A publisher of school craft kits wants a wooden walking robot for technology lessons. Children from eight years build it in class, switch it on and watch one small motor make a figure walk across the table. They should see how turning becomes stepping, so the works must stay in view from the side. The figure should arrive in colour, with a face, arms and hands.

The publisher packs kits on its own line in shallow boxes and buys in small standard parts. The pieces must go together with cross-head screwdrivers and fingers, without wet glue, soldering or cutting. Classrooms are dry and heated. Children will lean on the robot, knock its feet and hold its legs while it runs, and none of this may break it or make it hot. Teachers must be able to replace the cells from a supermarket shelf.

| Need | Target or limit |
|---|---|
| Yearly volume | 20,000 kits |
| Supply | 3 V nominal, household cells |
| Power drawn while walking | at most 0.75 W |
| Running time on one set of cells | 7 h |
| Speed on a level table | at least 20 mm/s |
| Size, with moving parts in any position | at most 125 high, 90 wide, 90 mm long |
| Mass with cells | at most 150 g |
| Loose pieces, laid flat | at most 30 mm deep |
| Hand leaning on the head, at any point of a step | 50 N down |
| Knock on a foot | 10 N sideways |
| Legs held while the motor runs | no damage, no hot parts |
| Toy safety | EN 71-1, EN IEC 62115 |

# The design

**One motor and a figure that must not fall over**

The first choice is the gait. Two legs that step in turn look most like walking, but the weight must then balance over one foot at a time. Each foot has to reach past the centre line, and two such feet must nest inside 90 mm. I choose the gait of a person on crutches instead. The figure stands on a broad foot plate, and two side legs move together, land, lift it and swing it forward. It always has either the plate or two soles on the table.

Both legs hang on cranks that point the same way, so one gear motor with a shaft out of each side drives them directly. The common yellow type with a 1:48 gearbox turns at 90 rpm free on 3 V. I set the crank throw at 6 mm. The sole then sweeps 26 mm fore and aft. A 4 mm throw sweeps only 17 mm and leaves little speed for slip.

The torque is small. If the pins carry the whole robot with the crank level, they need 0.139 × 9.81 × 0.006 = 0.008 N·m. The motor stalls at 0.039 N·m with a full 3 V on its tags. Cells, leads and fuse add about 0.85 ohm to its 3, which leaves 0.029 N·m, more than three times the need. I expect about 76 rpm under load, or 76/60 × 26 = 33 mm/s at best. The 1:120 version of the same gearbox would turn at 36 rpm and give 16 mm/s, so it misses the target.

**Keeping the soles in line**

A leg with a curved sole on a free pivot just rolls away under the weight. A link to the body would guide it, but adds a piece and two pivots on each side. A slot in the leg does the same with nothing added but a fixed pin. An M3 rod runs through the gearbox's rear mounting hole, 20.6 mm below the shaft and 8.75 mm behind it. Sleeve nuts on its ends have 4 mm barrels that run in the slots, and their heads keep the legs on. The same rod, with a nylon spacer on each side, holds the motor in the frame.

The sole is 68 mm below the pivot. The slot tilts the leg as the crank turns: with the crank down the toe reaches almost 10 mm below the foot plate, and with the crank up the sole stands about 4 mm above the table. The sole has two arcs, of 400 mm radius toward the toe and 90 mm toward the heel. I estimate the centre of mass at 40 mm above the table. Both arcs have their centres well above that, so the robot rocks on its soles and comes back.

**Cells and motor behind a flat figure**

The motor draws 0.15 A free and, I estimate, 0.22 A walking. Seven hours take 1.5 Ah. That is too much for AAA cells and within reach of alkaline AA cells, so two AA cells lie in a bought holder. Laid across the back, the 64 mm holder would fill the whole gap between the legs. Upright it is 32.4 mm wide and well clear of both legs. The motor also stands upright, where it takes 22.5 mm of depth. Its nose reaches 82.7 mm above the table, so the figure comes out 100 mm high with the nose behind the face.

The switch and a resettable fuse sit in the link between the cells, shut in the holder, so any short outside is fused. A stall draws 3/3.85 = 0.78 A, and the fuse is sure to open at 0.6 A. The motor leads drop through a notch in the back plate to a keyed socket, taped to the rear of the foot plate so that a pull does not reach the motor. No lead crosses a joint.

**Flat wood that a child can screw together**

A glued-up body would be deeper than the box. I cut the legs from 3 mm plywood, and join the frame from plates of it with tenons: front, foot, top and back plates, two uprights and a cradle for the motor. At 20,000 kits a laser cuts them straight from drawings, and the front plate and legs are printed in the sheet first. Mortises are 0.3 mm wider than their tenons. Nuts in T-slots would mean a loose nut at every joint, and an M2 nut is 4 mm across in 3 mm wood. Instead, each screwed tenon has a slit 1.5 mm wide, in which a 2.2 mm tapping screw cuts its thread. These tenons stop 0.2 mm short of the outer face so that the screw head clamps the plate.

The uprights stand 22.8 mm apart, just clear of the gearbox with its side nub. They also close on the flanks of the cradle's fork, so the motor cannot snap out again.

Only the crank needs solid form: a hub, a web and a pin, with a flatted socket. At 40,000 a year it earns a mould, in ABS. The hub runs in an 8.6 mm hole in the upright, which spares the motor's thin shaft most of the bending. The leg's journal is 3.5 mm long for 3 mm plywood, so tightening the end screw cannot pinch the leg.

**A hand on the head, a knock on the foot**

With the foot plate on the table, 50 N goes down through the front plate. Beside the toe slots its two short legs have 67 mm² of wood, so the stress is 0.75 MPa, against 15 MPa or more for plywood in compression.

On the soles it is harder. Each leg takes 25 N, 19.4 mm outside the upright. The inner edge of the gearbox wall is 6.2 mm inside the upright's outer face, so the wall holds 25 × 19.4/6.2 = 78 N and the upright 103 N. I estimate 40 MPa in the 3 mm waist of the acetal output shaft, against a strength of about 65. This is the weakest place in the robot. A metal shaft would cure it, but the standard motor has none. With the cranks at other angles I expect the gears to run backward and the body to sink onto its foot plate.

A 10 N knock outward on a sole pulls a sleeve nut with 10 × 68/15.2 = 45 N when the pivot is nearest to it. The leg bends there at 10 × 53/(16 × 3²/6) = 22 MPa, which I expect plywood to stand along its face grain. For a knock inward, the ends of the cradle's arms back the legs.

**Building it**

The motor snaps into the cradle, and an upright goes on each arm. The top plate follows, then the back plate with its holder, the front plate over toes and tenons, and the foot plate from below. Then the socket is taped down and plugged in. Rod, spacers, cranks, legs and sleeve nuts come last, in the open. Cells go in from behind. Candle wax on pivots and slots is the only lubricant to add.

**Against the brief**

- Volume: met; laser cutting and one crank mould suit 20,000 kits.
- Supply: met, 3 V from two AA cells, which teachers can lift out from behind.
- Dry, heated classrooms: met; indoor plywood and ABS suit them.
- Colour, face, arms and hands: all but the face are in the model; its print must still be drawn.
- Power: 0.22 × 3 = 0.66 W by estimate; to be tested.
- Running time: 1.5 Ah for 7 h; to be tested.
- Speed: 33 mm/s at best. Pivot play may cost 3 mm a step, and slip costs more. The soles also lift off late: if they grip till then, a step nets about 15 mm, or 76/60 × 15 = 19 mm/s, a miss. Shorter toes must be worked out, then tested.
- Size: met. It is 100 mm high at rest and 110 with the feet at their lowest, 74.4 wide over the sleeve nuts, and 78 long from the toes, swung forward, to the rear of the foot plate.
- Mass: 139 g by estimate, too near the 150 g limit to be sure; a kit with cells must be weighed.
- Loose pieces: met; the gear motor is deepest at 23 mm.
- Works in view: met; cranks, legs and slots lie outside the frame.
- Tools: met, with screwdrivers, fingers and foam tape, if the motor is bought with leads and socket fitted, and the holder with its plug; neither is specified yet. Whether a child can push on the tight cranks is to be tested.
- Hand on the head: met on the foot plate; to be tested on the soles, where the margin is small. If the shaft fails there, a motor with a metal one must be found.
- Knock: to be tested.
- Legs held: to be tested. Below about 2.4 V the fuse may not open, and the motor then takes about 1 W at most. If that makes it hot, the fuse must trip at a lower current.
- Toy safety: to be tested. A foot plate only as wide as the top plate would leave a gap of about 8 mm beside the legs, which a small finger can enter. So the foot plate is 61 mm wide, and the legs pass it with a gap of less than 2 mm. The sleeve nuts' barrels are only 3.5 mm long, which lets a leg lean outward by 0.4 × 60.5/14.6 = 1.7 mm at the plate. The gap then stays under 5 mm, too narrow for a finger. One trap is still open: the crank pins swing to 3.3 mm behind the arms. Narrower arms or a guard must be drawn.

I accept one more oddity: with both cells reversed, the robot walks backward.

design.py (build123d, millimetres) builds the pieces and their assembly, and ends with product, the parts list, where each made piece names the folder of its shop programs. Its other words: bodies: what moves as one, the first standing still; joins: how the copies of a body hold; joints: a tree, each at 0 in the pose drawn; holds_by: the pair that keeps a setting, or hand, or load; stops: copies that meet at the end of a range; loops: pins that close a linkage; couples: gears, screws, belts and cables; cables: drawn only; order: each copy with the way it comes from, and how far; show: about six seconds of the product at work; along: threaded on before the wire is fixed; yearly: how many are made in a year; spec: the ratings, loads, sizes and flows of such a product; drives: what moves each axis; balances: it walks, flies, swims or balances; unit: two parts of one bought reducer or screw. Part 1 of 2:

FILE: design.py
"""Kit: a plywood figure that swings itself forward on two crank-driven side legs."""

import math

from build123d import *


# The figure's face is at y = 0, and it walks toward -y.

# Plywood and its joints
PLY = 3
PLAY = 0.3  # a mortise over its tenon
MORTISE = 11
TENON = MORTISE - PLAY
TENON_L = PLY - 0.2  # short of the far face, so that the screw head clamps the plate
LEAD_IN = 0.4
BITE, TIP_ROOM = 0.35, 1  # a screw's thread in each wall of its slit, and the room beyond its tip
NIB_W, NIB_H = 0.6, 0.2  # the stub of the bridge that holds a piece in the kit's sheet; it is cut round here

# Screws: diameter and length
FRAME_SCREW = (2.2, 8)
CRANK_SCREW, PIVOT_SCREW, HOLDER_SCREW, FOOT_SCREW = (2.2, 8), (2, 8), (2, 6), (2, 12)
NUT_FLATS, NUT_H = 4, 1.6  # ISO 4032 M2

# Front plate
HEIGHT = 100
HEAD_W, CHIN_Z, HEAD_R = 35.5, 72, 0.7
EAR_R, EAR_SPAN, EAR_Z = 7.5, 47.5, 89
NECK_W = 25
TORSO_W, HIP_Z, SHOULDER_Z = 45, 31.5, 68
ARM_SPAN, WRIST_Z = 60.5, 41.5
HAND_R, HAND_Z, CLAW_W = 5, 37.2, 1.7
HAND_LAP = 0.2  # each hand grows into the hip
NOOK, NOOK_X, NOOK_Z, NOOK_R = 3.8, 23.1, 40.2, 1.1  # the opening above it is wide enough for the beam
HAND_X = TORSO_W / 2 - HAND_LAP + HAND_R
SHORT_LEG_W, SHORT_LEG_GAP = 14.5, 11
SHORT_LEG_X = (SHORT_LEG_GAP + SHORT_LEG_W) / 2
KNEE_W, KNEE_H, KNEE_Z = 17.5, 5.5, 19.5
CHEST_Z, MOUTH_Z = 45.5, 81

# TT gear motor, 1:48; depths are measured down from its output shaft
SHAFT_Y, SHAFT_Z = 15, 66.5
GEARBOX_W, GEARBOX_D, GEARBOX_R, GEARBOX_WALL = 18.8, 22.5, 5, 1.2
GEARBOX_NOSE, GEARBOX_FOOT = 11.2, 25.8
NOSE_TAB_W, NOSE_TAB_D, NOSE_TAB_H, NOSE_HOLE = 2.8, 5, 5, 2.8
MOUNT_PITCH, MOUNT_DOWN, MOUNT_HOLE = 17.5, 20.6, 3.1
CASE_SCREW_D, CASE_SCREW_L, CASE_SCREW_X, CASE_SCREW_Y, CASE_SCREW_DOWN = 2, 14, 7.4, 5, 23.2
COLLAR_D, COLLAR_END = 22.4, 41.2
COLLAR_FLATS = 17.2
LUG_W, LUG_H, LUG_T, LUG_DOWN = 5, 2.5, 1.5, 34  # hooks for the strap
CAN_D, CAN_END = 20, 49  # a 130-size motor
CAN_FLATS, CAN_WALL, CAN_TOP, CAP_WALL = 15, 0.6, 28.3, 1
CAP_END, CAP_KEY_W, CAP_KEY_H = 53.3, 4.4, 1.6
RECESS_W, RECESS_H, RECESS_T, RECESS_DOWN = 3.5, 4, 0.5, 50
BOSS_D, BOSS_H, FRONT_BOSS_D, FRONT_BOSS_H = 10, 2, 6, 1.6
STRAP_W, STRAP_T = 12, 0.5
SPINDLE_D, ARMATURE_D, COMMUTATOR_D, STACK_DOWN, STACK_L = 2, 11.6, 3.6, 39, 9
TAG_X, TAG_Y, TAG_DOWN, TAG_T, TAG_W = 2, 10.9, 51.5, 0.2, 1.4  # solder tags
OUTPUT_D, OUTPUT_FLATS, OUTPUT_L, FLAT_L, OUTPUT_HOLE, OUTPUT_WAIST = 5.4, 3.6, 36.8, 7.9, 1.9, 3
MODULE, BACKLASH, PRESSURE_ANGLE = 0.5, 0.08, 20
MOTOR_TEETH, CROWN_TEETH = 8, 24  # first stage
FAST_PINION, FAST_WHEEL, FAST_SHIFT = 9, 36, 0.35  # second stage
SLOW_PINION, SLOW_WHEEL = 15, 30  # third and fourth stage
IDLER_DOWN, IDLER_D, IDLER_L = MODULE * (SLOW_PINION + SLOW_WHEEL) / 2, 2, 18
CROWN_RATIO, FAST_RATIO, SLOW_RATIO = CROWN_TEETH / MOTOR_TEETH, FAST_WHEEL / FAST_PINION, SLOW_WHEEL / SLOW_PINION
GEAR_END, GEAR_GAP, GEAR_PLAY, WHEEL_W = GEARBOX_W / 2 - GEARBOX_WALL - 0.1, 0.2, 0.06, 2.5
OUTPUT_WHEEL_X = GEAR_END - WHEEL_W
THIRD_WHEEL_X = OUTPUT_WHEEL_X - GEAR_GAP - WHEEL_W
CROWN_X, CROWN_T = -MODULE * (MOTOR_TEETH / 2 + 1.2), 1.6
PINION_DOWN, PINION_L = 16, 5
ROOM_DOWN, ROOM_R, NUB_D, NUB_H = 19.5, 8, 4, 1.8
POLE_SHOE, POLE_W, POLE_GAP, COIL_W, COIL_T, AIR_GAP, MAGNET_GAP = 0.9, 1.8, 1.6, 4.6, 2.6, 0.4, 6

# Frame
UPRIGHT_IN = 11.4
UPRIGHT_X = UPRIGHT_IN + PLY / 2
BACK_Y = 27
PLATE_W, PLATE_R = 48.5, 3  # the top plate's width, and the corners of the foot, top and back plates
TOP_Z, TOP_FRONT = MOUTH_Z - PLY / 2, 7
TOP_NECK_W = 34  # bears on the back of the head
TOE_L, TOE_H, TOE_R = 11.5, 10.5, 10
FOOT_W = 61  # reaches almost to the legs, so that no finger fits in between
FOOT_FRONT = 17
FOOT_REAR = 55  # ends just behind the holder, so that it clears the table while the legs carry the body
FOOT_TENON, FOOT_TENON_YS = 8, (-4, 19)
FOOT_SCREW_Y = sum(FOOT_TENON_YS) / 2
SCREW_HOLE, HEAD_SUNK = 2.2, 0.2  # countersunk heads stay clear of the table and the gearbox
COUNTERSINK = 2 * (FOOT_SCREW[0] + HEAD_SUNK)
BACK_W, BACK_TOP = 36, 86
BACK_TENON, BACK_TENON_X = 6, 13
NOTCH_W, NOTCH_H = 16, 7  # way for the leads
CRADLE_Z = SHAFT_Z - GEARBOX_FOOT - PLY
CRADLE_TENON = 16
ARM_Y, ARM_Z = 12.5, CRADLE_Z + PLY / 2  # the cradle's arms
FORK_BARB, FORK_LEAD = 0.4, 1  # the cradle's fork snaps over the motor's collar

# Leg guide: an M3 rod through the gearbox's rear hole, nearly over the centre of mass. It also mounts the motor.
GUIDE_Y, GUIDE_Z = SHAFT_Y + MOUNT_PITCH / 2, SHAFT_Z - MOUNT_DOWN
ROD_D, ROD_L = 3, 70
SPACER_D, SPACER_BORE, SPACER_L, SPACER_HOLE = 6, 3.2, 22.5, 6.2
BARREL_L, NUT_HEAD_D, NUT_HEAD_H = 3.5, 9, 1.8  # sleeve nuts, whose barrels run in the legs' slots and whose heads curb their outward lean

# Cranks; their stations are measured from the robot's middle
THROW = 6
CRANK_UP = 48
HUB_D, PIN_D = 8.5, 5.5
HUB_HOLE, WEB_ROOT_D, PILOT = 8.6, 8, 1.6
PILOT_L = PIVOT_SCREW[1] + TIP_ROOM
WEB_IN, WEB_OUT, WEB_R, RIM = 24, 27.5, 2.4, 0.8
PARTING = WEB_OUT - RIM
SHOULDER = 32
SOCKET_L, SOCKET_FLOOR, SOCKET_HOLE, COUNTERBORE = 7.5, 1.5, 2.4, 5
SOCKET_GRIP, GRIP_L = 0.08, 3  # a push fit on the shaft, with no draft over this length
HUB_IN = OUTPUT_L / 2 - SOCKET_L
JOURNAL_D, END_PLAY, RUN_PLAY = 4, 0.5, 0.5
JOURNAL_L = PLY + END_PLAY
DRAFT, WEB_DRAFT = 0.6, 3

# Side legs, measured from the pivot
SHANK_W, NIB_DOWN = 11.5, 29
SOLE_Y, SOLE_DOWN = 2, 68  # where the sole's two arcs meet
TOE_ARC_R, TOE_ARC, TIP_R, TIP_ARC = 400, 4, 2.8, 175  # both arcs have their centres above the centre of mass, so the robot stands on them
HEEL_ARC_R, HEEL_ARC, HEEL_R, HEEL_TURN = 90, 14, 2.5, 165
ANKLE_R = 3
SLOT_ANGLE, GUIDE_SPARE = 22, 1.2  # the slot leans back from the shank, with room at each end
CALF, CALF_TOP, CALF_L = 12, 7, 36  # the rear edge swells round the slot

# Battery holder with slide switch and fuse for two IEC LR6 cells, measured from its lower end
HOLDER_W, HOLDER_D, HOLDER_L, HOLDER_WALL, HOLDER_Z = 32.4, 15, 64, 1.2, 9.5
CELL_D, CELL_L, CELL_X, SPRING_L, STUD_L = 14.3, 50.3, 7.5, 4.2, 0.8
CELL_Y = HOLDER_WALL + CELL_D / 2
BAY_L = STUD_L + CELL_L + SPRING_L
LIP, LIP_OUT = 0.8, 3.4
HOLDER_HOLE_ZS, HOLDER_HOLE = (13, 45), 2.4
SWITCH_TRAVEL, KNOB, SLIDER_W, SLIDER_PLAY, STRIP_W, STRIP_T, STRIP_GAP = 3, 3, 9, 0.2, 3, 0.3, 4
SWITCH_X, STRIP_L = -3.5, 4.5
SWITCH_FLOOR = BAY_L + 2 * HOLDER_WALL
SWITCH_ROOM = HOLDER_L - HOLDER_WALL - SWITCH_FLOOR
SWITCH_Z = SWITCH_FLOOR + SWITCH_ROOM / 2
WIRE_D, SPRING_R, SPRING_PITCH, STUD_D = 0.6, 3.6, 1.3, 5
LEAD_D, RIVET_D = 1.2, 2
FUSE_D, FUSE_T, FUSE_PITCH, FUSE_WIRE, FUSE_AIR = 6, 3, 5.1, 0.5, 1  # a radial PTC

# JST PH plug and socket, across the rear of the foot plate
PLUG_W, PLUG_H, PLUG_L, PLUG_PITCH = 5.8, 4.5, 6.85, 2
NOSE_W, NOSE_H, NOSE_L, NOSE_PLAY, KEY_W, BARB = 4.7, 3.2, 4.85, 0.1, 1, 0.4
SHROUD_W, SHROUD_L, TAPE_T, PLUG_X, PLUG_Y = 5.9, 10, 1, 16, 49
PLUG_Z = PLY + TAPE_T + PLUG_H / 2
BEND_R = 3.8  # of the leads

PIN_Y = SHAFT_Y - THROW * math.cos(math.radians(CRANK_UP))
PIN_Z = SHAFT_Z + THROW * math.sin(math.radians(CRANK_UP))
LEG_TILT = math.degrees(math.atan2(GUIDE_Y - PIN_Y, PIN_Z - GUIDE_Z)) - SLOT_ANGLE
LEG_X = SHOULDER + JOURNAL_L / 2
HOLDER_Y = BACK_Y + PLY

SIDES = (-1, 1)
UP = (Align.CENTER, Align.CENTER, Align.MIN)
DOWN = (Align.CENTER, Align.CENTER, Align.MAX)
ABOVE = (Align.CENTER, Align.MIN)
BELOW = (Align.CENTER, Align.MAX)


def tenon(width, length=TENON_L):
    """A tenon that stands on the origin and points along +Y, with lead-in corners."""
    with BuildSketch() as shape:
        Rectangle(width, length, align=ABOVE)
        chamfer(shape.vertices().group_by(Axis.Y)[-1], LEAD_IN)
    return shape.sketch


def slit(size=FRAME_SCREW, head=PLY):
    """The slit that a screw cuts its thread in; the screw points along -Y from its head above the origin."""
    d, length = size
    with BuildSketch() as shape:
        with Locations((0, head)):
            SlotOverall(2 * (length + TIP_ROOM), d - 2 * BITE, rotation=90)
    return shape.sketch


def flatted(d, flats):
    """A circle with two flats that face along X."""
    with BuildSketch() as shape:
        Circle(d / 2)
        Rectangle(flats, d + 1, mode=Mode.INTERSECT)
    return shape.sketch


def make_front_plate():
    with BuildPart() as plate:
        with BuildSketch() as figure:
            with Locations((0, CHIN_Z)):
                Rectangle(HEAD_W, HEIGHT - CHIN_Z, align=ABOVE)
            fillet(figure.vertices().group_by(Axis.Y)[-1], HEAD_R)
            with Locations((0, SHOULDER_Z)):
                Rectangle(NECK_W, CHIN_Z - SHOULDER_Z, align=ABOVE)
                Rectangle(TORSO_W, SHOULDER_Z - HIP_Z, align=BELOW)
                Rectangle(ARM_SPAN, SHOULDER_Z - WRIST_Z, align=BELOW)
            for side in SIDES:
                with Locations((side * (EAR_SPAN / 2 - EAR_R), EAR_Z)):
                    Circle(EAR_R)
                with Locations((side * NOOK_X, NOOK_Z)):
                    RectangleRounded(NOOK, NOOK, NOOK_R, mode=Mode.SUBTRACT)
                with Locations((side * HAND_X, HAND_Z)):
                    Circle(HAND_R)
                    Rectangle(CLAW_W, HAND_R, align=BELOW, mode=Mode.SUBTRACT)
                with Locations((side * SHORT_LEG_X, PLY)):
                    Rectangle(SHORT_LEG_W, HIP_Z - PLY, align=ABOVE)
                with Locations((side * SHORT_LEG_X, KNEE_Z)):
                    SlotOverall(KNEE_W, KNEE_H)
                with Locations((side * UPRIGHT_X, PLY)):
                    Rectangle(PLY + PLAY, TOE_H + PLAY / 2, align=ABOVE, mode=Mode.SUBTRACT)
                with Locations((side * UPRIGHT_X, CHEST_Z)):
                    Rectangle(PLY + PLAY, MORTISE, mode=Mode.SUBTRACT)
            with Locations((0, MOUTH_Z)):
                Rectangle(MORTISE, PLY + PLAY, mode=Mode.SUBTRACT)
        extrude(amount=PLY)
    return plate.part


def make_upright():
    with BuildPart() as upright:
        with BuildSketch() as side:
            with Locations((-TOE_L, PLY)):
                Rectangle(TOE_L + PLY, TOE_H, align=Align.MIN)
            fillet(side.vertices().group_by(Axis.X)[0].sort_by(Axis.Y)[-1], TOE_R)
            with Locations((PLY, PLY)):
                Rectangle(BACK_Y - PLY, TOP_Z - PLY, align=Align.MIN)
            with Locations(Location((PLY, CHEST_Z), 90), Location((SHAFT_Y, TOP_Z), 0)):
                add(tenon(TENON))
                add(slit(), mode=Mode.SUBTRACT)
            with Locations(Location((BACK_Y, CHEST_Z), -90)):
                add(tenon(TENON))
            with Locations(*[Location((y, PLY), 180) for y in FOOT_TENON_YS]):
                add(tenon(FOOT_TENON))
            with Locations(Location((FOOT_SCREW_Y, PLY), 180)):
                add(slit(FOOT_SCREW, PLY - HEAD_SUNK), mode=Mode.SUBTRACT)
            with Locations((SHAFT_Y, SHAFT_Z)):  # outer bearing of the crank's hub
                Circle(HUB_HOLE / 2, mode=Mode.SUBTRACT)
            with Locations((GUIDE_Y, GUIDE_Z)):  # seat of the guide rod's spacer
                Circle(SPACER_HOLE / 2, mode=Mode.SUBTRACT)
            with Locations((ARM_Y, ARM_Z)):  # for the cradle's arm
                Rectangle(MORTISE, PLY + PLAY, mode=Mode.SUBTRACT)
        extrude(amount=PLY)
    return upright.part


def make_foot_plate():
    with BuildPart() as plate:
        with BuildSketch():
            with Locations((0, -FOOT_FRONT)):
                RectangleRounded(FOOT_W, FOOT_FRONT + FOOT_REAR, PLATE_R, align=ABOVE)
                Rectangle(NIB_W, 2 * NIB_H)
            with Locations(*[(side * UPRIGHT_X, y) for side in SIDES for y in FOOT_TENON_YS]):
                Rectangle(PLY + PLAY, FOOT_TENON + PLAY, mode=Mode.SUBTRACT)
            with Locations(*[(side * BACK_TENON_X, BACK_Y + PLY / 2) for side in SIDES]):
                Rectangle(BACK_TENON + PLAY, PLY + PLAY, mode=Mode.SUBTRACT)
        extrude(amount=PLY)
        with Locations(*[Location((side * UPRIGHT_X, FOOT_SCREW_Y, 0), (180, 0, 0)) for side in SIDES]):  # for 2 mm wood screws
            CounterSinkHole(SCREW_HOLE / 2, COUNTERSINK / 2, counter_sink_angle=90)
    return plate.part


def make_top_plate():
    with BuildPart() as plate:
        with BuildSketch():
            with Locations((0, BACK_Y)):
                RectangleRounded(PLATE_W, BACK_Y - TOP_FRONT, PLATE_R, align=BELOW)
                Rectangle(TOP_NECK_W, BACK_Y - PLY, align=BELOW)
            with Locations(Location((0, PLY), 180), Location((0, BACK_Y), 0)):
                add(tenon(TENON))
                add(slit(), mode=Mode.SUBTRACT)
            with Locations(*[(side * UPRIGHT_X, SHAFT_Y) for side in SIDES]):
                Rectangle(PLY + PLAY, MORTISE, mode=Mode.SUBTRACT)
            with Locations((0, SHAFT_Y)):  # takes the TT gearbox's nose tab
                Rectangle(NOSE_TAB_W + PLAY, NOSE_TAB_D + PLAY, mode=Mode.SUBTRACT)
        extrude(amount=PLY)
    return plate.part


def make_back_plate():
    # carries the battery holder
    with BuildPart() as plate:
        with BuildSketch() as back:
            with Locations((0, PLY)):
                Rectangle(BACK_W, BACK_TOP - PLY, align=ABOVE)
                Rectangle(NOTCH_W, NOTCH_H, align=ABOVE, mode=Mode.SUBTRACT)
            fillet(back.vertices().group_by(Axis.Y)[-1], PLATE_R)
            with Locations(*[Location((side * BACK_TENON_X, PLY), 180) for side in SIDES]):
                add(tenon(BACK_TENON))
            with Locations((0, MOUTH_Z)):
                Rectangle(MORTISE, PLY + PLAY, mode=Mode.SUBTRACT)
            with Locations(*[(side * UPRIGHT_X, CHEST_Z) for side in SIDES]):
                Rectangle(PLY + PLAY, MORTISE, mode=Mode.SUBTRACT)
            with Locations((0, ARM_Z)):
                Rectangle(CRADLE_TENON + PLAY, PLY + PLAY, mode=Mode.SUBTRACT)
        extrude(amount=PLY)
        with Locations(*[(0, HOLDER_Z + z, PLY) for z in HOLDER_HOLE_ZS]):  # for the holder's M2 screws
            CounterSinkHole(SCREW_HOLE / 2, COUNTERSINK / 2, counter_sink_angle=90)
    return plate.part


def make_motor_cradle():
    # the TT gearbox stands on it, and the ends of its two arms back the legs
    throat = COLLAR_FLATS - 2 * FORK_BARB
    with BuildPart() as cradle:
        with BuildSketch() as fork:
            with Locations((0, PLY)):
                Rectangle(2 * UPRIGHT_IN, BACK_Y - PLY, align=ABOVE)
            with Locations((0, BACK_Y)):
                add(tenon(CRADLE_TENON))
            with Locations(*[Location((side * UPRIGHT_IN, ARM_Y), -side * 90) for side in SIDES]):
                add(tenon(TENON, SHOULDER - UPRIGHT_IN))
            with Locations((0, SHAFT_Y)):  # fits the TT gearbox's collar, which snaps in from the front
                add(flatted(COLLAR_D + PLAY, COLLAR_FLATS + PLAY), mode=Mode.SUBTRACT)
                Rectangle(throat, SHAFT_Y, align=BELOW, mode=Mode.SUBTRACT)
            chamfer(fork.vertices().group_by(Axis.Y)[0].sort_by(Axis.X)[1:3], FORK_LEAD)
        extrude(amount=PLY)
    return cradle.part


def make_side_leg():
    guide = math.hypot(SHAFT_Y - GUIDE_Y, SHAFT_Z - GUIDE_Z)
    sole, rearward = (SOLE_Y, -SOLE_DOWN), Vector(1, 0)
    with BuildPart() as leg:
        with BuildSketch() as side:
            with BuildLine():
                ball = JernArc(sole, -rearward, TOE_ARC_R, -TOE_ARC)
                tip = JernArc(ball @ 1, ball % 1, TIP_R, -TIP_ARC)
                instep = PolarLine(tip @ 1, -SHANK_W / 2 - (tip @ 1).X, direction=tip % 1, length_mode=LengthMode.HORIZONTAL)
                rocker = JernArc(sole, rearward, HEEL_ARC_R, HEEL_ARC)
                heel = JernArc(rocker @ 1, rocker % 1, HEEL_R, HEEL_TURN)
                spur = PolarLine(heel @ 1, (heel @ 1).X - SHANK_W / 2, direction=heel % 1, length_mode=LengthMode.HORIZONTAL)
                Line(instep @ 1, (-SHANK_W / 2, 0))
                CenterArc((0, 0), SHANK_W / 2, 0, 180)
                calf = SagittaArc((SHANK_W / 2, -CALF_TOP), (SHANK_W / 2, -CALF_TOP - CALF_L), CALF)
                Line(calf @ 0, (SHANK_W / 2, 0))
                Line(calf @ 1, spur @ 1)
            make_face()
            fillet([side.vertices().sort_by_distance(nook)[0] for nook in (instep @ 1, spur @ 1, calf @ 0, calf @ 1)], ANKLE_R)
            with Locations((-SHANK_W / 2, -NIB_DOWN)):
                Rectangle(2 * NIB_H, NIB_W)
            Circle((JOURNAL_D + RUN_PLAY) / 2, mode=Mode.SUBTRACT)  # pivot
            with PolarLocations(guide, 1, start_angle=SLOT_ANGLE - 90):  # guide slot
                SlotCenterToCenter(2 * (THROW + GUIDE_SPARE), JOURNAL_D + RUN_PLAY, mode=Mode.SUBTRACT)
        extrude(amount=PLY)
    return leg.part


def make_crank():
    # z is the distance from the robot's middle, and the pin lies toward +X
    lean = math.tan(math.radians(DRAFT))
    seat = OUTPUT_L / 2 + SOCKET_FLOOR
    flank = math.degrees(math.acos((WEB_ROOT_D - PIN_D) / 2 / THROW))
    with BuildPart() as crank:
        with BuildSketch(Plane.XY.offset(PARTING)) as web:
            with BuildLine():
                root = CenterArc((0, 0), WEB_ROOT_D / 2, flank, 360 - 2 * flank)
                eye = CenterArc((THROW, 0), PIN_D / 2, -flank, 2 * flank)
                Line(root @ 1, eye @ 0)
                Line(eye @ 1, root @ 0)
            make_face()
        extrude(amount=PARTING - WEB_IN, dir=(0, 0, -1), taper=WEB_DRAFT)
        fillet(crank.edges().group_by(Axis.Z)[0], WEB_R)
        extrude(web.sketch, amount=RIM, taper=WEB_DRAFT)
        with BuildSketch(Plane.XZ) as hub:
            Polygon((0, HUB_IN), (HUB_D / 2 - lean * (PARTING - HUB_IN), HUB_IN), (HUB_D / 2, PARTING), (HUB_D / 2 - lean * RIM, WEB_OUT), (0, WEB_OUT), align=None)
            chamfer(hub.vertices().group_by(Axis.Y)[0].sort_by(Axis.X)[-1], LEAD_IN)
            fillet(hub.vertices().group_by(Axis.Y)[-1].sort_by(Axis.X)[-1], RIM - 0.2)
        revolve(axis=Axis.Z)
        with Locations((THROW, 0, PARTING)):
            Cone(PIN_D / 2, PIN_D / 2 - lean * (SHOULDER - PARTING), SHOULDER - PARTING, align=UP)
        with Locations((THROW, 0, SHOULDER)):  # the leg runs on this journal
            Cone(JOURNAL_D / 2, JOURNAL_D / 2 - lean * JOURNAL_L, JOURNAL_L, align=UP)
        chamfer(crank.edges().group_by(Axis.Z)[-1], 0.3)
        with Locations((THROW, 0, SHOULDER + JOURNAL_L)):
            Cone(PILOT / 2 - lean * PILOT_L, PILOT / 2, PILOT_L, align=DOWN, mode=Mode.SUBTRACT)
        with BuildSketch(Plane.XY.offset(OUTPUT_L / 2 - GRIP_L)) as socket:  # for the TT motor's 5.4 x 3.6 double-flat shaft
            add(flatted(OUTPUT_D - SOCKET_GRIP, OUTPUT_FLATS - SOCKET_GRIP))
        extrude(amount=GRIP_L, mode=Mode.SUBTRACT)
        extrude(socket.sketch, amount=SOCKET_L - GRIP_L, dir=(0, 0, -1), taper=-DRAFT, mode=Mode.SUBTRACT)
        chamfer(crank.faces().sort_by(Axis.Z)[0].inner_wires()[0].edges(), 0.3)
        with Locations((0, 0, seat)):  # for the screw in the shaft's end
            Cone(COUNTERBORE / 2 - lean * (WEB_OUT - seat), COUNTERBORE / 2, WEB_OUT - seat, align=UP, mode=Mode.SUBTRACT)
            Cylinder(SOCKET_HOLE / 2, SOCKET_FLOOR, align=DOWN, mode=Mode.SUBTRACT)
    return crank.part


# The bought gear motor. Its fixed parts are built about the output shaft, its gears about their own axes.


def gearbox_half(side):
    with BuildPart() as half:
        with BuildSketch(Plane.YZ) as case:
            with Locations((0, GEARBOX_NOSE)):
                Rectangle(GEARBOX_D, GEARBOX_NOSE + GEARBOX_FOOT, align=BELOW)
            fillet(case.vertices().group_by(Axis.Y)[-1], GEARBOX_R)
        extrude(amount=GEARBOX_W / 2, both=True)
        extrude(Plane.XY.offset(-GEARBOX_FOOT) * flatted(COLLAR_D, COLLAR_FLATS), amount=GEARBOX_FOOT - COLLAR_END)
        extrude(Plane.XY.offset(-CAN_TOP) * flatted(CAN_D, CAN_FLATS), amount=CAN_TOP - COLLAR_END, mode=Mode.SUBTRACT)
        with Locations((0, 0, GEARBOX_NOSE)):
            Box(NOSE_TAB_W, NOSE_TAB_D, NOSE_TAB_H, align=UP)
        with Locations((0, 0, -LUG_DOWN)):
            Box(COLLAR_FLATS + 2 * LUG_T, LUG_W, LUG_H)
            Box(CAN_FLATS, LUG_W, LUG_H, mode=Mode.SUBTRACT)
        with BuildSketch(Plane.YZ.offset(GEARBOX_W / 2)):
            with Locations((0, -IDLER_DOWN)):
                Circle(NUB_D / 2)
        extrude(amount=NUB_H)
        with BuildSketch(Plane.YZ):  # room for the gears
            with Locations((0, -ROOM_DOWN)):
                RectangleRounded(GEARBOX_D - 2 * GEARBOX_WALL, ROOM_DOWN + GEARBOX_NOSE - GEARBOX_WALL, ROOM_R, align=ABOVE)
        extrude(amount=GEARBOX_W / 2 - GEARBOX_WALL, both=True, mode=Mode.SUBTRACT)
        with Locations((0, 0, -CAN_TOP)):
            Cylinder(FRONT_BOSS_D / 2, CAN_TOP - IDLER_DOWN, align=UP, mode=Mode.SUBTRACT)
        with BuildSketch(Plane.YZ):
            Circle((OUTPUT_D + GEAR_PLAY) / 2)
            with Locations((0, GEARBOX_NOSE + NOSE_TAB_H / 2)):
                Circle(NOSE_HOLE / 2)
            with Locations(*[(s * MOUNT_PITCH / 2, -MOUNT_DOWN) for s in SIDES]):
                Circle(MOUNT_HOLE / 2)
        extrude(amount=GEARBOX_W / 2, both=True, mode=Mode.SUBTRACT)
        with Locations(Location((0, 0, -IDLER_DOWN), (0, 90, 0))):
            Cylinder(IDLER_D / 2, IDLER_L, mode=Mode.SUBTRACT)
        with Locations(*[Location((CASE_SCREW_X, s * CASE_SCREW_Y, -CASE_SCREW_DOWN), (0, 90, 0)) for s in SIDES]):
            Cylinder(CASE_SCREW_D, GEARBOX_W / 2 - CASE_SCREW_X, align=UP, mode=Mode.SUBTRACT)
            Cylinder(CASE_SCREW_D / 2, CASE_SCREW_L + 0.5, align=DOWN, mode=Mode.SUBTRACT)
        split(bisect_by=Plane.YZ, keep=Keep.TOP if side > 0 else Keep.BOTTOM)
    return half.part


def make_gearbox_left():
    return gearbox_half(-1)


def make_gearbox_right():
    return gearbox_half(1)


def gear_outline(teeth, shift=0.0):
    """An involute spur gear with its first tooth along +X."""
    pitch, pressure = MODULE * teeth / 2, math.radians(PRESSURE_ANGLE)
    base, root, tip = pitch * math.cos(pressure), pitch - (1.25 - shift) * MODULE, pitch + (0.85 + shift) * MODULE

    def flank(r):
        roll = math.acos(min(base / r, 1))
        half = (math.pi / 2 + 2 * shift * math.tan(pressure) - BACKLASH / MODULE) / teeth + math.tan(pressure) - pressure - math.tan(roll) + roll
        return Vector(r * math.cos(half), r * math.sin(half))

    with BuildSketch() as tooth:
        with BuildLine():
            face = ThreePointArc(flank(root - 0.05), flank(pitch), flank(tip))
            Line(face @ 0, ((face @ 0).X, 0))
            Line(face @ 1, ((face @ 1).X, 0))
            mirror(about=Plane.XZ)
        make_face()
    with BuildSketch() as gear:
        Circle(root)
        with PolarLocations(0, teeth):
            add(tooth.sketch)
    return gear.sketch


def make_output_shaft():
    with BuildPart() as shaft:
        Cylinder(OUTPUT_WAIST / 2, 2 * GEAR_END)
        extrude(Plane.XY.offset(OUTPUT_WHEEL_X) * gear_outline(SLOW_WHEEL), amount=WHEEL_W)
        for side in SIDES:
            extrude(Plane.XY.offset(side * OUTPUT_L / 2) * flatted(OUTPUT_D, OUTPUT_FLATS), amount=-side * FLAT_L)
        with Locations((0, 0, GEAR_END), Location((0, 0, -GEAR_END), (180, 0, 0))):
            Cylinder(OUTPUT_D / 2, OUTPUT_L / 2 - FLAT_L - GEAR_END, align=UP)
        with Locations((0, 0, OUTPUT_L / 2), Location((0, 0, -OUTPUT_L / 2), (180, 0, 0))):
            Cylinder(OUTPUT_HOLE / 2, FLAT_L, align=DOWN, mode=Mode.SUBTRACT)
    return shaft.part


def make_third_gear():
    with BuildPart() as gear:
        extrude(Plane.XY.offset(THIRD_WHEEL_X) * gear_outline(SLOW_WHEEL), amount=WHEEL_W)
        extrude(Plane.XY.offset(GEAR_END) * gear_outline(SLOW_PINION), amount=-WHEEL_W - GEAR_GAP)
        Hole((IDLER_D + GEAR_PLAY) / 2)
    return gear.part


def make_second_gear():
    # runs free on the output shaft's waist
    with BuildPart() as gear:
        with Locations((0, 0, GEAR_GAP - GEAR_END)):
            Cylinder(OUTPUT_D / 2, GEAR_END + THIRD_WHEEL_X, align=UP)
        extrude(Plane.XY.offset(GEAR_GAP - GEAR_END) * gear_outline(FAST_WHEEL, -FAST_SHIFT), amount=WHEEL_W)
        extrude(Plane.XY.offset(THIRD_WHEEL_X - GEAR_GAP) * gear_outline(SLOW_PINION), amount=WHEEL_W + GEAR_GAP)
        Hole((OUTPUT_WAIST + GEAR_PLAY) / 2)
    return gear.part


def make_crown_gear():
    pitch = MODULE * CROWN_TEETH / 2
    with BuildPart() as tooth:
        with BuildSketch(Plane.YZ.offset(pitch - GEAR_GAP)):
            with Locations((0, CROWN_X)):
                Trapezoid(1.9 * MODULE, 1.8 * MODULE, 88 - PRESSURE_ANGLE, align=ABOVE)
        extrude(amount=2 * MODULE)
    with BuildPart() as gear:
        extrude(Plane.XY.offset(-GEAR_END) * gear_outline(FAST_PINION, FAST_SHIFT), amount=GEAR_END + CROWN_X - CROWN_T)
        with Locations((0, 0, CROWN_X)):
            Cylinder(pitch + 2 * MODULE, CROWN_T, align=DOWN)
            Cylinder(IDLER_D, THIRD_WHEEL_X - GEAR_GAP - CROWN_X, align=UP)
        with PolarLocations(0, CROWN_TEETH):
            add(tooth.part)
        Hole((IDLER_D + GEAR_PLAY) / 2)
    return gear.part


def make_idler_pin():
    with BuildPart() as pin:
        Cylinder(IDLER_D / 2, IDLER_L)
    return pin.part


def make_motor_pinion():
    with BuildPart() as pinion:
        extrude(Plane.XY.offset(-PINION_DOWN) * gear_outline(MOTOR_TEETH), amount=-PINION_L)
        with Locations((0, 0, -PINION_DOWN)):
            Hole(SPINDLE_D / 2)
    return pinion.part


def make_armature():
    with BuildPart() as armature:
        with BuildSketch(Plane.XY.offset(-STACK_DOWN)):  # three poles
            Circle(ARMATURE_D / 2)
            Circle(ARMATURE_D / 2 - POLE_SHOE, mode=Mode.SUBTRACT)
            with PolarLocations(ARMATURE_D / 2, 3, start_angle=60):
                Rectangle(4 * POLE_SHOE, POLE_GAP, mode=Mode.SUBTRACT)
            with PolarLocations(ARMATURE_D / 4, 3):
                Rectangle(ARMATURE_D / 2 - POLE_SHOE, POLE_W)
        extrude(amount=STACK_L / 2, both=True)
        with Locations((0, 0, -STACK_DOWN)):
            with PolarLocations(ARMATURE_D / 4, 3):  # windings
                Box(COIL_T, COIL_W, STACK_L + COIL_W - POLE_W)
        with Locations((0, 0, -TAG_DOWN - TAG_W / 2)):
            Cylinder(COMMUTATOR_D / 2, 3 * TAG_W, align=UP)
        with Locations((0, 0, -CAP_END - BOSS_H)):
            Cylinder(SPINDLE_D / 2, CAP_END + BOSS_H - PINION_DOWN, align=UP)
    return armature.part


def make_motor_can():
    with BuildPart() as can:
        extrude(Plane.XY.offset(-CAN_TOP) * flatted(CAN_D, CAN_FLATS), amount=CAN_TOP - CAN_END)
        extrude(Plane.XY.offset(-CAN_END) * flatted(CAN_D - 2 * CAN_WALL, CAN_FLATS - 2 * CAN_WALL), amount=CAN_END - CAN_TOP - CAN_WALL, mode=Mode.SUBTRACT)
        with Locations((0, 0, -CAN_TOP)):
            Cylinder(FRONT_BOSS_D / 2, FRONT_BOSS_H, align=UP)
            Hole((SPINDLE_D + GEAR_PLAY) / 2)
        with Locations((0, 0, -CAN_END)):
            Box(CAP_KEY_W, CAN_D, CAP_KEY_H, align=UP, mode=Mode.SUBTRACT)
    return can.part


def make_magnet():
    with BuildPart() as magnet:
        with BuildSketch(Plane.XY.offset(-STACK_DOWN)):
            add(flatted(CAN_D - 2 * CAN_WALL, CAN_FLATS - 2 * CAN_WALL))
            Circle(ARMATURE_D / 2 + AIR_GAP, mode=Mode.SUBTRACT)
            Rectangle(CAN_D, MAGNET_GAP, mode=Mode.SUBTRACT)
            Rectangle(CAN_D, CAN_D, align=BELOW, mode=Mode.SUBTRACT)
        extrude(amount=STACK_L / 2 + 1, both=True)
    return magnet.part


def make_end_cap():
    with BuildPart() as cap:
        with BuildSketch(Plane.XY.offset(-CAN_END)):  # keys in the can's notches
            Circle(CAN_D / 2)
            Rectangle(CAP_KEY_W, CAN_D + 1, mode=Mode.INTERSECT)
        extrude(amount=CAP_KEY_H)
        extrude(Plane.XY.offset(-CAN_END) * flatted(CAN_D, CAN_FLATS), amount=CAN_END - CAP_END)
        extrude(Plane.XY.offset(CAP_WALL - CAP_END) * flatted(CAN_D - 2 * CAP_WALL, CAN_FLATS - 2 * CAP_WALL), amount=CAP_END - CAN_END + CAP_KEY_H, mode=Mode.SUBTRACT)
        with Locations((0, 0, -CAP_END)):
            Cylinder(BOSS_D / 2, BOSS_H, align=DOWN)
            Hole((SPINDLE_D + GEAR_PLAY) / 2)
        with Locations((0, -CAN_D / 2, -RECESS_DOWN)):
            Box(RECESS_W, 2 * RECESS_T, RECESS_H, mode=Mode.SUBTRACT)
        with Locations(*[(side * TAG_X, CAN_D / 2, -TAG_DOWN) for side in SIDES]):
            Box(TAG_T, 4 * CAP_WALL, TAG_W, mode=Mode.SUBTRACT)
    return cap.part


def make_brush():
    # a leaf that bears on the commutator, with a solder tag at its outer end
    with BuildPart() as brush:
        with Locations((0, TAG_Y / 2, 0)):
            Box(TAG_T, TAG_Y + TAG_W, TAG_W)
        Box(2 * TAG_X - COMMUTATOR_D, TAG_W, TAG_W)
    return brush.part


def make_motor_strap():
    length = CAP_END - LUG_DOWN + LUG_H + 1
    with BuildPart() as strap:
        with BuildSketch(Plane.XZ) as band:
            with Locations((0, -CAP_END - STRAP_T)):
                Rectangle(COLLAR_FLATS + 2 * STRAP_T, length + STRAP_T, align=ABOVE)
            with Locations((0, -CAP_END)):
                Rectangle(COLLAR_FLATS, length, align=ABOVE, mode=Mode.SUBTRACT)
            fillet(band.vertices().group_by(Axis.Y)[0], 2 * STRAP_T)
        extrude(amount=STRAP_W / 2, both=True)
        Cylinder(BOSS_D / 2, 3 * CAP_END, mode=Mode.SUBTRACT)
        with Locations((0, 0, -LUG_DOWN)):
            Box(GEARBOX_D, LUG_W, LUG_H, mode=Mode.SUBTRACT)
    return strap.part


# The bought battery holder: open toward +Y, with the switch and the fuse in the link between the cells.


def make_battery_holder():
    from_back = (Align.CENTER, Align.MIN, Align.MIN)
    with BuildPart() as holder:
        Box(HOLDER_W, HOLDER_D, HOLDER_L, align=from_back)
        fillet(holder.edges().filter_by(Axis.Y), 1)
        with Locations((0, HOLDER_WALL, HOLDER_WALL)):
            Box(HOLDER_W - 2 * HOLDER_WALL, HOLDER_D, BAY_L, align=from_back, mode=Mode.SUBTRACT)
        with BuildSketch(Plane.XY.offset(HOLDER_WALL + SPRING_L)):  # lips that the cells snap under
            with Locations(*[(side * (HOLDER_W / 2 - HOLDER_WALL), CELL_Y + LIP_OUT) for side in SIDES]):
                Ellipse(LIP, 2 * LIP)
        extrude(amount=BAY_L - 2 * SPRING_L)
        with BuildSketch(Plane.YZ):  # finger room
            with Locations((HOLDER_D, HOLDER_WALL + BAY_L / 2)):
                RectangleRounded(HOLDER_D, BAY_L / 2, 4)
        extrude(amount=HOLDER_W, both=True, mode=Mode.SUBTRACT)
        with BuildSketch(Plane.XZ):
            with Locations(*[(0, z) for z in HOLDER_HOLE_ZS]):
                Circle(HOLDER_HOLE / 2)
        extrude(amount=-HOLDER_WALL, mode=Mode.SUBTRACT)
        with Locations(*[(side * CELL_X, CELL_Y, z) for side in SIDES for z in (0, HOLDER_WALL + BAY_L)]):
            Cylinder(RIVET_D / 2, HOLDER_WALL, align=UP, mode=Mode.SUBTRACT)
        with Locations((0, HOLDER_WALL, SWITCH_FLOOR)):
            Box(HOLDER_W - 2 * HOLDER_WALL, HOLDER_D - 2 * HOLDER_WALL, SWITCH_ROOM, align=from_back, mode=Mode.SUBTRACT)
        with Locations((SWITCH_X - SWITCH_TRAVEL / 2, HOLDER_D, SWITCH_Z)):
            Box(KNOB + SWITCH_TRAVEL, 2 * HOLDER_WALL, KNOB + SLIDER_PLAY, mode=Mode.SUBTRACT)
    return holder.part


def make_switch_slider():
    reach = HOLDER_D - HOLDER_WALL - CELL_Y
    with BuildPart() as slider:
        with Locations((0, 0, 2 * STRIP_T)):
            Box(SLIDER_W, 2 * reach - SLIDER_PLAY, SWITCH_ROOM - 2 * STRIP_T - SLIDER_PLAY / 2, align=UP)
        with Locations((0, reach, SWITCH_ROOM / 2)):
            Box(KNOB, 2 * (HOLDER_WALL + KNOB), KNOB)
    return slider.part


def make_switch_bridge():
    # under the slider; it joins the two strips when the switch is on
    with BuildPart() as bridge:
        Box(STRIP_GAP + 2, STRIP_W, STRIP_T, align=UP)
    return bridge.part


def make_switch_strip():
    with BuildPart() as strip:
        with Locations((STRIP_GAP / 2, 0, 0)):
            Box(STRIP_L, STRIP_W, STRIP_T, align=(Align.MIN, Align.CENTER, Align.MIN))
    return strip.part


def make_plus_contact():
    with BuildPart() as contact:
        Cylinder(STUD_D / 2, STUD_L, align=UP)
        chamfer(contact.edges().group_by(Axis.Z)[-1], STUD_L / 2)
        Cylinder(RIVET_D / 2, HOLDER_WALL, align=DOWN)
    return contact.part


def make_minus_spring():
    # drawn as the cell squeezes it; it is 8 long when free
    with BuildPart() as spring:
        with BuildLine():
            coil = Helix(SPRING_PITCH, SPRING_L - WIRE_D + 0.03, SPRING_R, center=(0, 0, WIRE_D / 2 + 0.02), cone_angle=-22)
        with BuildSketch(Plane(coil @ 0, z_dir=coil % 0)):
            Circle(WIRE_D / 2)
        sweep(is_frenet=True)
        Cylinder(SPRING_R + WIRE_D, WIRE_D + 0.1, align=UP)
        Cylinder(RIVET_D / 2, HOLDER_WALL, align=DOWN)
    return spring.part


def make_cell():
    with BuildPart() as cell:
        Cylinder(CELL_D / 2, CELL_L - 1.2, align=UP)
        chamfer(cell.edges().filter_by(GeomType.CIRCLE), 0.4)
        Cylinder(2.55, CELL_L, align=UP)
    return cell.part


def make_fuse():
    # it stands on its legs in the switch's chamber, clear of every wall: one leg on a strip, the other on a cell's rivet
    y, z = HOLDER_WALL + FUSE_AIR + FUSE_D / 2 - CELL_Y, SWITCH_ROOM / 2
    with BuildPart() as fuse:
        with Locations((0, y, z)):
            Cylinder(FUSE_D / 2, FUSE_T)
        fillet(fuse.edges().filter_by(GeomType.CIRCLE), FUSE_T / 4)
        for x, foot in ((-FUSE_PITCH / 2, STRIP_T), (FUSE_PITCH / 2, 0)):
            with BuildLine() as leg:
                FilletPolyline((x, y, z), (x, 0, z), (x, 0, foot), radius=2 * FUSE_WIRE)
            with BuildSketch(Plane.XY.offset(foot)):
                with Locations((x, 0)):
                    Circle(FUSE_WIRE / 2)
            sweep(path=leg.line)
    return fuse.part


# Standard parts


def make_plug():
    # it goes in along -Z, with its key and barb toward +Y
    with BuildPart() as plug:
        Box(PLUG_W, PLUG_H, PLUG_L - NOSE_L, align=UP)
        Box(NOSE_W, NOSE_H, NOSE_L, align=DOWN)
        with Locations((0, PLUG_H / 4, 0)):
            Box(KEY_W, PLUG_H / 2, NOSE_L / 4, align=DOWN)
        with BuildSketch(Plane.YZ):
            with Locations((NOSE_H / 2, -0.75 * NOSE_L)):
                Trapezoid(4 * BARB, BARB, 40, rotation=-90, align=ABOVE)
        extrude(amount=KEY_W / 2, both=True)
    return plug.part


def make_socket():
    with BuildPart() as socket:
        Box(SHROUD_W, PLUG_H, SHROUD_L, align=DOWN)
        Box(NOSE_W + NOSE_PLAY, NOSE_H + NOSE_PLAY, NOSE_L + NOSE_PLAY, align=DOWN, mode=Mode.SUBTRACT)
        with Locations((0, PLUG_H / 2, 0)):
            Box(KEY_W + NOSE_PLAY, PLUG_H, NOSE_L / 4 + NOSE_PLAY, align=DOWN, mode=Mode.SUBTRACT)
        with Locations((0, PLUG_H / 2, -0.75 * NOSE_L)):
            Box(KEY_W + NOSE_PLAY, PLUG_H, 4 * BARB, mode=Mode.SUBTRACT)
    return socket.part


def tape(width, length):
    with BuildPart() as part:
        Box(width, length, TAPE_T, align=UP)
    return part.part


def cross_recess(d, head_d, top, depth):
    with BuildPart() as recess:
        with BuildSketch(Plane.XZ) as wing:
            with Locations((0, top)):
                Trapezoid(0.6 * head_d, depth, 58, rotation=180, align=ABOVE)
        for turn in (45, 135):
            extrude(wing.sketch.rotate(Axis.Z, turn), amount=d / 8, both=True)
    return recess.part


def screw(d, length, head_d, head_h, point, flange_d=0):
    """A cross-recessed pan-head screw; point is the length of its tapered tip."""
    with BuildPart() as part:
        with BuildSketch(Plane.XZ) as section:
            Polygon((0, -length), (max(d / 2 - point / 2, d / 10), -length), (d / 2, point - length), (d / 2, 0), (head_d / 2, 0), (head_d / 2, head_h), (0, head_h), align=None)
            fillet(section.vertices().group_by(Axis.Y)[-1].sort_by(Axis.X)[-1], 0.55 * head_h)
            if flange_d:
                Rectangle(flange_d / 2, 0.4, align=Align.MIN)
        revolve(axis=Axis.Z)
        add(cross_recess(d, head_d, head_h, 0.7 * head_h), mode=Mode.SUBTRACT)
    return part.part


def countersunk_screw(d, length, tip_d, point):
    with BuildPart() as part:
        with BuildSketch(Plane.XZ):
            Polygon((0, -length), (tip_d / 2, -length), (d / 2, point - length), (d / 2, -d / 2), (d, 0), (0, 0), align=None)
        revolve(axis=Axis.Z)
        add(cross_recess(d, 2 * d, 0, d / 2), mode=Mode.SUBTRACT)
    return part.part


def wood_screw(d, length):
    return countersunk_screw(d, length, d / 10, 1.2 * d)


def machine_screw(d, length):
    return countersunk_screw(d, length, 0.8 * d, d / 10)


def tapping_screw(d, length):
    return screw(d, length, 1.9 * d, 0.83 * d, 0.8 * d)


def washer_head_screw(d, length):
    return screw(d, length, 1.8 * d, 0.65 * d, 0.6 * d, flange_d=3 * d)


def make_holder_nut():
    with BuildPart() as nut:
        with BuildSketch():
            RegularPolygon(NUT_FLATS / 2, 6, major_radius=False, rotation=30)
        extrude(amount=NUT_H)
        Hole(HOLDER_SCREW[0] / 2)
    return nut.part


def make_guide_rod():
    with BuildPart() as rod:
        Cylinder(ROD_D / 2, ROD_L, align=DOWN)
        chamfer(rod.edges().filter_by(GeomType.CIRCLE), 0.35)
    return rod.part


def make_guide_nut():
    # a sleeve nut: the barrel is tapped M3, and the head has a cross recess
    with BuildPart() as nut:
        Cylinder(NUT_HEAD_D / 2, NUT_HEAD_H, align=UP)
        fillet(nut.edges().group_by(Axis.Z)[-1], 0.7 * NUT_HEAD_H)
        Cylinder(JOURNAL_D / 2, BARREL_L, align=DOWN)
        Cylinder(ROD_D / 2, BARREL_L, align=DOWN, mode=Mode.SUBTRACT)
        add(cross_recess(ROD_D, 2 * ROD_D, NUT_HEAD_H, 0.6 * NUT_HEAD_H), mode=Mode.SUBTRACT)
    return nut.part


def sleeve(d, bore, length):
    with BuildPart() as part:
        Cylinder(d / 2, length, align=UP)
        Hole(bore / 2)
    return part.part


def across(x, y, z, turn=0):
    """A place whose Z runs to the right and whose X, before the turn, runs to the rear."""
    return Pos(x, y, z) * Plane.YZ.location * Rot(0, 0, turn)


def outward(side, x, y, z, turn=0):
    """The same on one side of the robot, with Z pointing away from the middle."""
    return across(side * x, y, z, turn) * Rot(90 - 90 * side, 0, 0)

if __name__ == "__main__":
    upright, side_leg, crank = make_upright(), make_side_leg(), make_crank()
    magnet, brush, cell = make_magnet(), make_brush(), make_cell()
    plus_contact, minus_spring, switch_strip = make_plus_contact(), make_minus_spring(), make_switch_strip()
    frame_screw, crank_screw, foot_screw = tapping_screw(*FRAME_SCREW), tapping_screw(*CRANK_SCREW), wood_screw(*FOOT_SCREW)
    case_screw, pivot_screw, holder_screw = tapping_screw(CASE_SCREW_D, CASE_SCREW_L), washer_head_screw(*PIVOT_SCREW), machine_screw(*HOLDER_SCREW)
    spacer, guide_nut, holder_nut = sleeve(SPACER_D, SPACER_BORE, SPACER_L), make_guide_nut(), make_holder_nut()

    forward, rearward = Rot(90, 0, 0), Rot(-90, 0, 0)
    motor, holder = Pos(0, SHAFT_Y, SHAFT_Z), Pos(0, HOLDER_Y, HOLDER_Z)
    bay_foot, bay_head = holder * Pos(0, CELL_Y, HOLDER_WALL), holder * Pos(0, CELL_Y, HOLDER_WALL + BAY_L) * Rot(180, 0, 0)
    switch = holder * Pos(SWITCH_X, CELL_Y, SWITCH_FLOOR)
    connector = across(PLUG_X, PLUG_Y, PLUG_Z)
    crank_turn = 180 - CRANK_UP
    third_turn = -SLOW_RATIO * (crank_turn + 90)
    second_turn = -SLOW_RATIO * third_turn
    crown_turn = -FAST_RATIO * second_turn
    rotor = motor * Rot(0, 0, 180 / MOTOR_TEETH - CROWN_RATIO * crown_turn)

    assembly = Compound(children=[
        Pos(0, 0, 0) * make_foot_plate(),  # Foot plate-1
        Pos(0, PLY, 0) * forward * make_front_plate(),  # Front plate-1
        *[across(side * UPRIGHT_X - PLY / 2, 0, 0) * upright for side in SIDES],  # Upright
        Pos(0, 0, TOP_Z) * make_top_plate(),  # Top plate-1
        Pos(0, BACK_Y + PLY, 0) * forward * make_back_plate(),  # Back plate-1
        Pos(0, 0, CRADLE_Z) * make_motor_cradle(),  # Motor cradle-1
        *[outward(side, 0, SHAFT_Y, SHAFT_Z, crank_turn) * crank for side in SIDES],  # Crank
        *[across(side * LEG_X - PLY / 2, PIN_Y, PIN_Z, LEG_TILT) * side_leg for side in SIDES],  # Side leg
        Pos(0, 0, MOUTH_Z) * forward * frame_screw,  # Frame screw-1
        *[Pos(side * UPRIGHT_X, 0, CHEST_Z) * forward * frame_screw for side in SIDES],  # Frame screw
        *[Pos(side * UPRIGHT_X, SHAFT_Y, TOP_Z + PLY) * frame_screw for side in SIDES],  # Frame screw
        Pos(0, BACK_Y + PLY, MOUTH_Z) * rearward * frame_screw,  # Frame screw-6
        *[Pos(side * UPRIGHT_X, FOOT_SCREW_Y, HEAD_SUNK) * Rot(180, 0, 0) * foot_screw for side in SIDES],  # Foot screw
        *[outward(side, OUTPUT_L / 2 + SOCKET_FLOOR, SHAFT_Y, SHAFT_Z) * crank_screw for side in SIDES],  # Crank screw
        *[outward(side, SHOULDER + JOURNAL_L, PIN_Y, PIN_Z) * pivot_screw for side in SIDES],  # Pivot screw
        across(ROD_L / 2, GUIDE_Y, GUIDE_Z) * make_guide_rod(),  # Guide rod-1
        *[outward(side, GEARBOX_W / 2, GUIDE_Y, GUIDE_Z) * spacer for side in SIDES],  # Spacer
        *[outward(side, GEARBOX_W / 2 + SPACER_L + BARREL_L, GUIDE_Y, GUIDE_Z) * guide_nut for side in SIDES],  # Guide nut
        motor * make_gearbox_left(),  # Gearbox left-1
        motor * make_gearbox_right(),  # Gearbox right-1
        *[motor * across(CASE_SCREW_X, side * CASE_SCREW_Y, -CASE_SCREW_DOWN) * case_screw for side in SIDES],  # Case screw
        motor * across(0, 0, 0, crank_turn) * make_output_shaft(),  # Output shaft-1
        motor * across(0, 0, -IDLER_DOWN, third_turn - 90) * make_third_gear(),  # Third gear-1
        motor * across(0, 0, 0, second_turn + 90) * make_second_gear(),  # Second gear-1
        motor * across(0, 0, -IDLER_DOWN, crown_turn - 90) * make_crown_gear(),  # Crown gear-1
        motor * across(0, 0, -IDLER_DOWN) * make_idler_pin(),  # Idler pin-1
        rotor * make_motor_pinion(),  # Motor pinion-1
        rotor * make_armature(),  # Armature-1
        motor * make_motor_can(),  # Motor can-1
        *[motor * Rot(0, 0, turn) * magnet for turn in (0, 180)],  # Magnet
        motor * make_end_cap(),  # End cap-1
        *[motor * Pos(side * TAG_X, 0, -TAG_DOWN) * brush for side in SIDES],  # Brush
        motor * make_motor_strap(),  # Motor strap-1
        holder * make_battery_holder(),  # Battery holder-1
        switch * Pos(-SWITCH_TRAVEL, 0, 0) * make_switch_slider(),  # Switch slider-1
        switch * Pos(-SWITCH_TRAVEL, 0, STRIP_T) * make_switch_bridge(),  # Switch bridge-1
        *[switch * Rot(0, 0, turn) * switch_strip for turn in (0, 180)],  # Switch strip
        *[end * Pos(x, 0, 0) * plus_contact for end, x in ((bay_foot, CELL_X), (bay_head, -CELL_X))],  # Plus contact
        *[end * Pos(x, 0, 0) * minus_spring for end, x in ((bay_foot, -CELL_X), (bay_head, CELL_X))],  # Minus spring
        *[end * Pos(x, 0, SPRING_L) * cell for end, x in ((bay_foot, -CELL_X), (bay_head, CELL_X))],  # Cell
        holder * Pos(CELL_X - FUSE_PITCH / 2, CELL_Y, SWITCH_FLOOR) * make_fuse(),  # Fuse-1
        *[holder * Pos(0, HEAD_SUNK - PLY, z) * forward * holder_screw for z in HOLDER_HOLE_ZS],  # Holder screw
        *[holder * Pos(0, HOLDER_WALL, z) * rearward * holder_nut for z in HOLDER_HOLE_ZS],  # Holder nut
        Pos(PLUG_X - SHROUD_L / 2, PLUG_Y, PLY) * tape(SHROUD_L, SHROUD_W),  # Socket tape-1
        connector * make_socket(),  # Socket-1
        connector * make_plug(),  # Plug-1
    ])


GEAR_MOTOR = "TT gear motor 3 V 0.45 W with 1:48 gearbox, double shaft"
HOLDER = "battery holder 2 x AA with slide switch, PTC fuse (0.3 A hold, 0.6 A trip) and leads"
MOTOR_COPIES = ["Gearbox left-1", "Gearbox right-1", "Case screw-1", "Case screw-2", "Output shaft-1", "Third gear-1", "Second gear-1", "Crown gear-1", "Idler pin-1",
                "Motor pinion-1", "Armature-1", "Motor can-1", "Magnet-1", "Magnet-2", "End cap-1", "Brush-1", "Brush-2", "Motor strap-1"]
HOLDER_COPIES = ["Battery holder-1", "Switch slider-1", "Switch bridge-1", "Switch strip-1", "Switch strip-2", "Fuse-1",
                 "Plus contact-1", "Plus contact-2", "Minus spring-1", "Minus spring-2"]
LEFT, RIGHT, FRONT, REAR, TOP, BOTTOM = [-1, 0, 0], [1, 0, 0], [0, -1, 0], [0, 1, 0], [0, 0, 1], [0, 0, -1]


def motor_part(material, finish, grams):
    return {"bought": GEAR_MOTOR, "material": material, "finish": finish, "grams": grams}


def holder_part(material, finish, grams):
    return {"bought": HOLDER, "material": material, "finish": finish, "grams": grams}


def foam_tape(width, length, grams):
    return {"bought": f"double-sided foam tape {width:.0f} x {length} x {TAPE_T}", "material": "foam", "finish": "white plastic", "grams": grams}


def bought_screw(name, d, length, pitch, grams, plain=0):
    thread = {"male": True, "d": d, "pitch": pitch, "from": [0, 0, -plain], "to": [0, 0, -length]}
    return {"bought": f"{name}{d}x{length}", "material": "cold-heading steel C10C", "finish": "zinc steel", "grams": grams, "threads": [thread]}


def lead(side, way):
    return {"d": LEAD_D, "finish": "red plastic" if side > 0 else "black plastic", "through": [["body", at, heading] for at, heading in way]}


def supply_lead(side):
    """From its rivet, along under the holder, and in a loop into the plug."""
    x, y, z = side * CELL_X, HOLDER_Y + CELL_Y, HOLDER_Z - BEND_R
    back, pin_y = PLUG_X + PLUG_L - NOSE_L, PLUG_Y - side * PLUG_PITCH / 2
    run_y = y if side > 0 else y - PLUG_PITCH
    loop = (pin_y - run_y) / 2
    return lead(side, [([x, y, HOLDER_Z], BOTTOM), ([x + BEND_R, y, z], RIGHT), ([x + 2.5 * BEND_R, run_y, z], RIGHT), ([back, run_y, z], RIGHT),
                       ([back + loop, run_y + loop, (z + PLUG_Z) / 2], REAR), ([back, pin_y, PLUG_Z], LEFT)])


def motor_lead(side):
    """From a solder tag, through the back plate's notch and under the holder, to the socket."""
    x, y, low, pin_y = side * TAG_X, SHAFT_Y + TAG_Y, PLY + 0.75 * LEAD_D, PLUG_Y - side * PLUG_PITCH / 2
    end = PLUG_X - SHROUD_L
    return lead(side, [([x, y, SHAFT_Z - TAG_DOWN - TAG_W / 2], BOTTOM), ([x, y, low + BEND_R], BOTTOM), ([x, y + BEND_R, low], REAR),
                       ([x, pin_y - (end - x), low], REAR), ([end, pin_y, PLUG_Z], RIGHT)])


product = {
    "name": "Kit",
    "yearly": 20000,
    "pieces": {
        "Foot plate": {"folder": "foot_plate", "material": "plywood", "finish": "plywood"},
        # front plate and side legs are printed on the sheet before it is cut, so their edges stay dark
        "Front plate": {"folder": "front_plate", "material": "plywood", "finish": "#8ec3ec paint"},
        "Upright": {"folder": "upright", "material": "plywood", "finish": "plywood"},
        "Top plate": {"folder": "top_plate", "material": "plywood", "finish": "plywood"},
        "Back plate": {"folder": "back_plate", "material": "plywood", "finish": "plywood"},
        "Motor cradle": {"folder": "motor_cradle", "material": "plywood", "finish": "plywood"},
        "Side leg": {"folder": "side_leg", "material": "plywood", "finish": "#7c2620 paint"},
        "Crank": {"folder": "crank", "material": "ABS", "finish": "#f59c18 plastic"},
        "Frame screw": {"bought": "TAPPING 2.2x8"},
        "Foot screw": {"bought": "WOOD 2x12"},
        "Crank screw": {"bought": "TAPPING 2.2x8"},
        "Pivot screw": bought_screw("washer-head tapping screw PWA ", *PIVOT_SCREW, pitch=-0.9, grams=0.3),
        "Holder screw": bought_screw("cross-recessed countersunk machine screw M", *HOLDER_SCREW, pitch=0.4, grams=0.15, plain=1),
        "Holder nut": {"bought": "ISO4032 M2"},
        "Guide rod": {"bought": f"ROD M{ROD_D}x{ROD_L}"},
        "Spacer": {"bought": f"nylon spacer {SPACER_D} x {SPACER_BORE} x {SPACER_L}", "material": "PA6", "finish": "white plastic", "grams": 0.5},
        "Guide nut": {"bought": f"sleeve nut M{ROD_D}, barrel {JOURNAL_D} x {BARREL_L}, head {NUT_HEAD_D}", "material": "cold-heading steel C10C", "finish": "zinc steel", "grams": 0.9,
                      "threads": [{"male": False, "d": ROD_D, "pitch": 0.5, "from": [0, 0, -BARREL_L], "to": [0, 0, 0]}]},
        "Gearbox left": motor_part("ABS", "#f0b41e plastic", 4),
        "Gearbox right": motor_part("ABS", "#f0b41e plastic", 4),
        "Case screw": motor_part("cold-heading steel C10C", "zinc steel", 0.35),
        "Output shaft": motor_part("acetal (POM)", "white plastic", 1.2),
        "Third gear": motor_part("acetal (POM)", "white plastic", 0.7),
        "Second gear": motor_part("acetal (POM)", "white plastic", 1.2),
        "Crown gear": motor_part("acetal (POM)", "white plastic", 0.5),
        "Idler pin": motor_part("steel C45", "steel", 0.4),
        "Motor pinion": motor_part("acetal (POM)", "white plastic", 0.1),
        "Armature": motor_part("copper", "copper", 5.6),  # copper windings on a steel stack and spindle
        "Motor can": motor_part("steel DC01", "zinc steel", 6),
        "Magnet": motor_part("ferrite", "dark grey plastic", 2.2),  # bare ceramic
        "End cap": motor_part("PA6", "#8c1420 plastic", 1),
        "Brush": motor_part("phosphor bronze", "brass", 0.04),
        "Motor strap": motor_part("PVC", "clear", 0.6),
        "Battery holder": holder_part("ABS", "black plastic", 8),
        "Switch slider": holder_part("PA6", "dark grey plastic", 0.5),
        "Switch bridge": holder_part("phosphor bronze", "brass", 0.05),
        "Switch strip": holder_part("brass C260", "brass", 0.03),
        "Plus contact": holder_part("brass C260", "nickel", 0.2),
        "Minus spring": holder_part("spring steel", "nickel", 0.3),
        "Fuse": holder_part("copper", "#d9a520 plastic", 0.2),  # tinned copper legs on a polymer disc that is dipped in epoxy
        "Cell": {"bought": "CELL AA", "grams": 23},
        "Socket tape": foam_tape(SHROUD_W, SHROUD_L, 0.01),
        # plug and socket are nylon 66 round tinned contacts
        "Plug": {"bought": "JST PH 2-pin plug, 2 A", "material": "PA6", "finish": "white plastic", "grams": 0.15},
        "Socket": {"bought": "JST PH 2-pin in-line socket, 2 A", "material": "PA6", "finish": "white plastic", "grams": 0.25},
    },
    "bodies": {
        "body": ["Foot plate-1"],
        "crankshaft": ["Output shaft-1", "Crank-1", "Crank-2", "Crank screw-1", "Crank screw-2", "Pivot screw-1", "Pivot screw-2"],
        "left leg": ["Side leg-1"],
        "right leg": ["Side leg-2"],
        "third gear": ["Third gear-1"],
        "second gear": ["Second gear-1"],
        "crown gear": ["Crown gear-1"],
        "rotor": ["Armature-1", "Motor pinion-1"],
        "switch": ["Switch slider-1", "Switch bridge-1"],
    },
    "joins": [
        ["Crank-1", "Output shaft-1", "press"],
        ["Crank-2", "Output shaft-1", "press"],
        ["Gearbox left-1", "Motor cradle-1", "snap"],
        ["Gearbox right-1", "Motor cradle-1", "snap"],
        ["Socket tape-1", "Foot plate-1", "glue"],
        ["Socket-1", "Socket tape-1", "glue"],
        ["Plug-1", "Socket-1", "snap"],
        ["Cell-1", "Battery holder-1", "snap"],
        ["Cell-2", "Battery holder-1", "snap"],
    ],
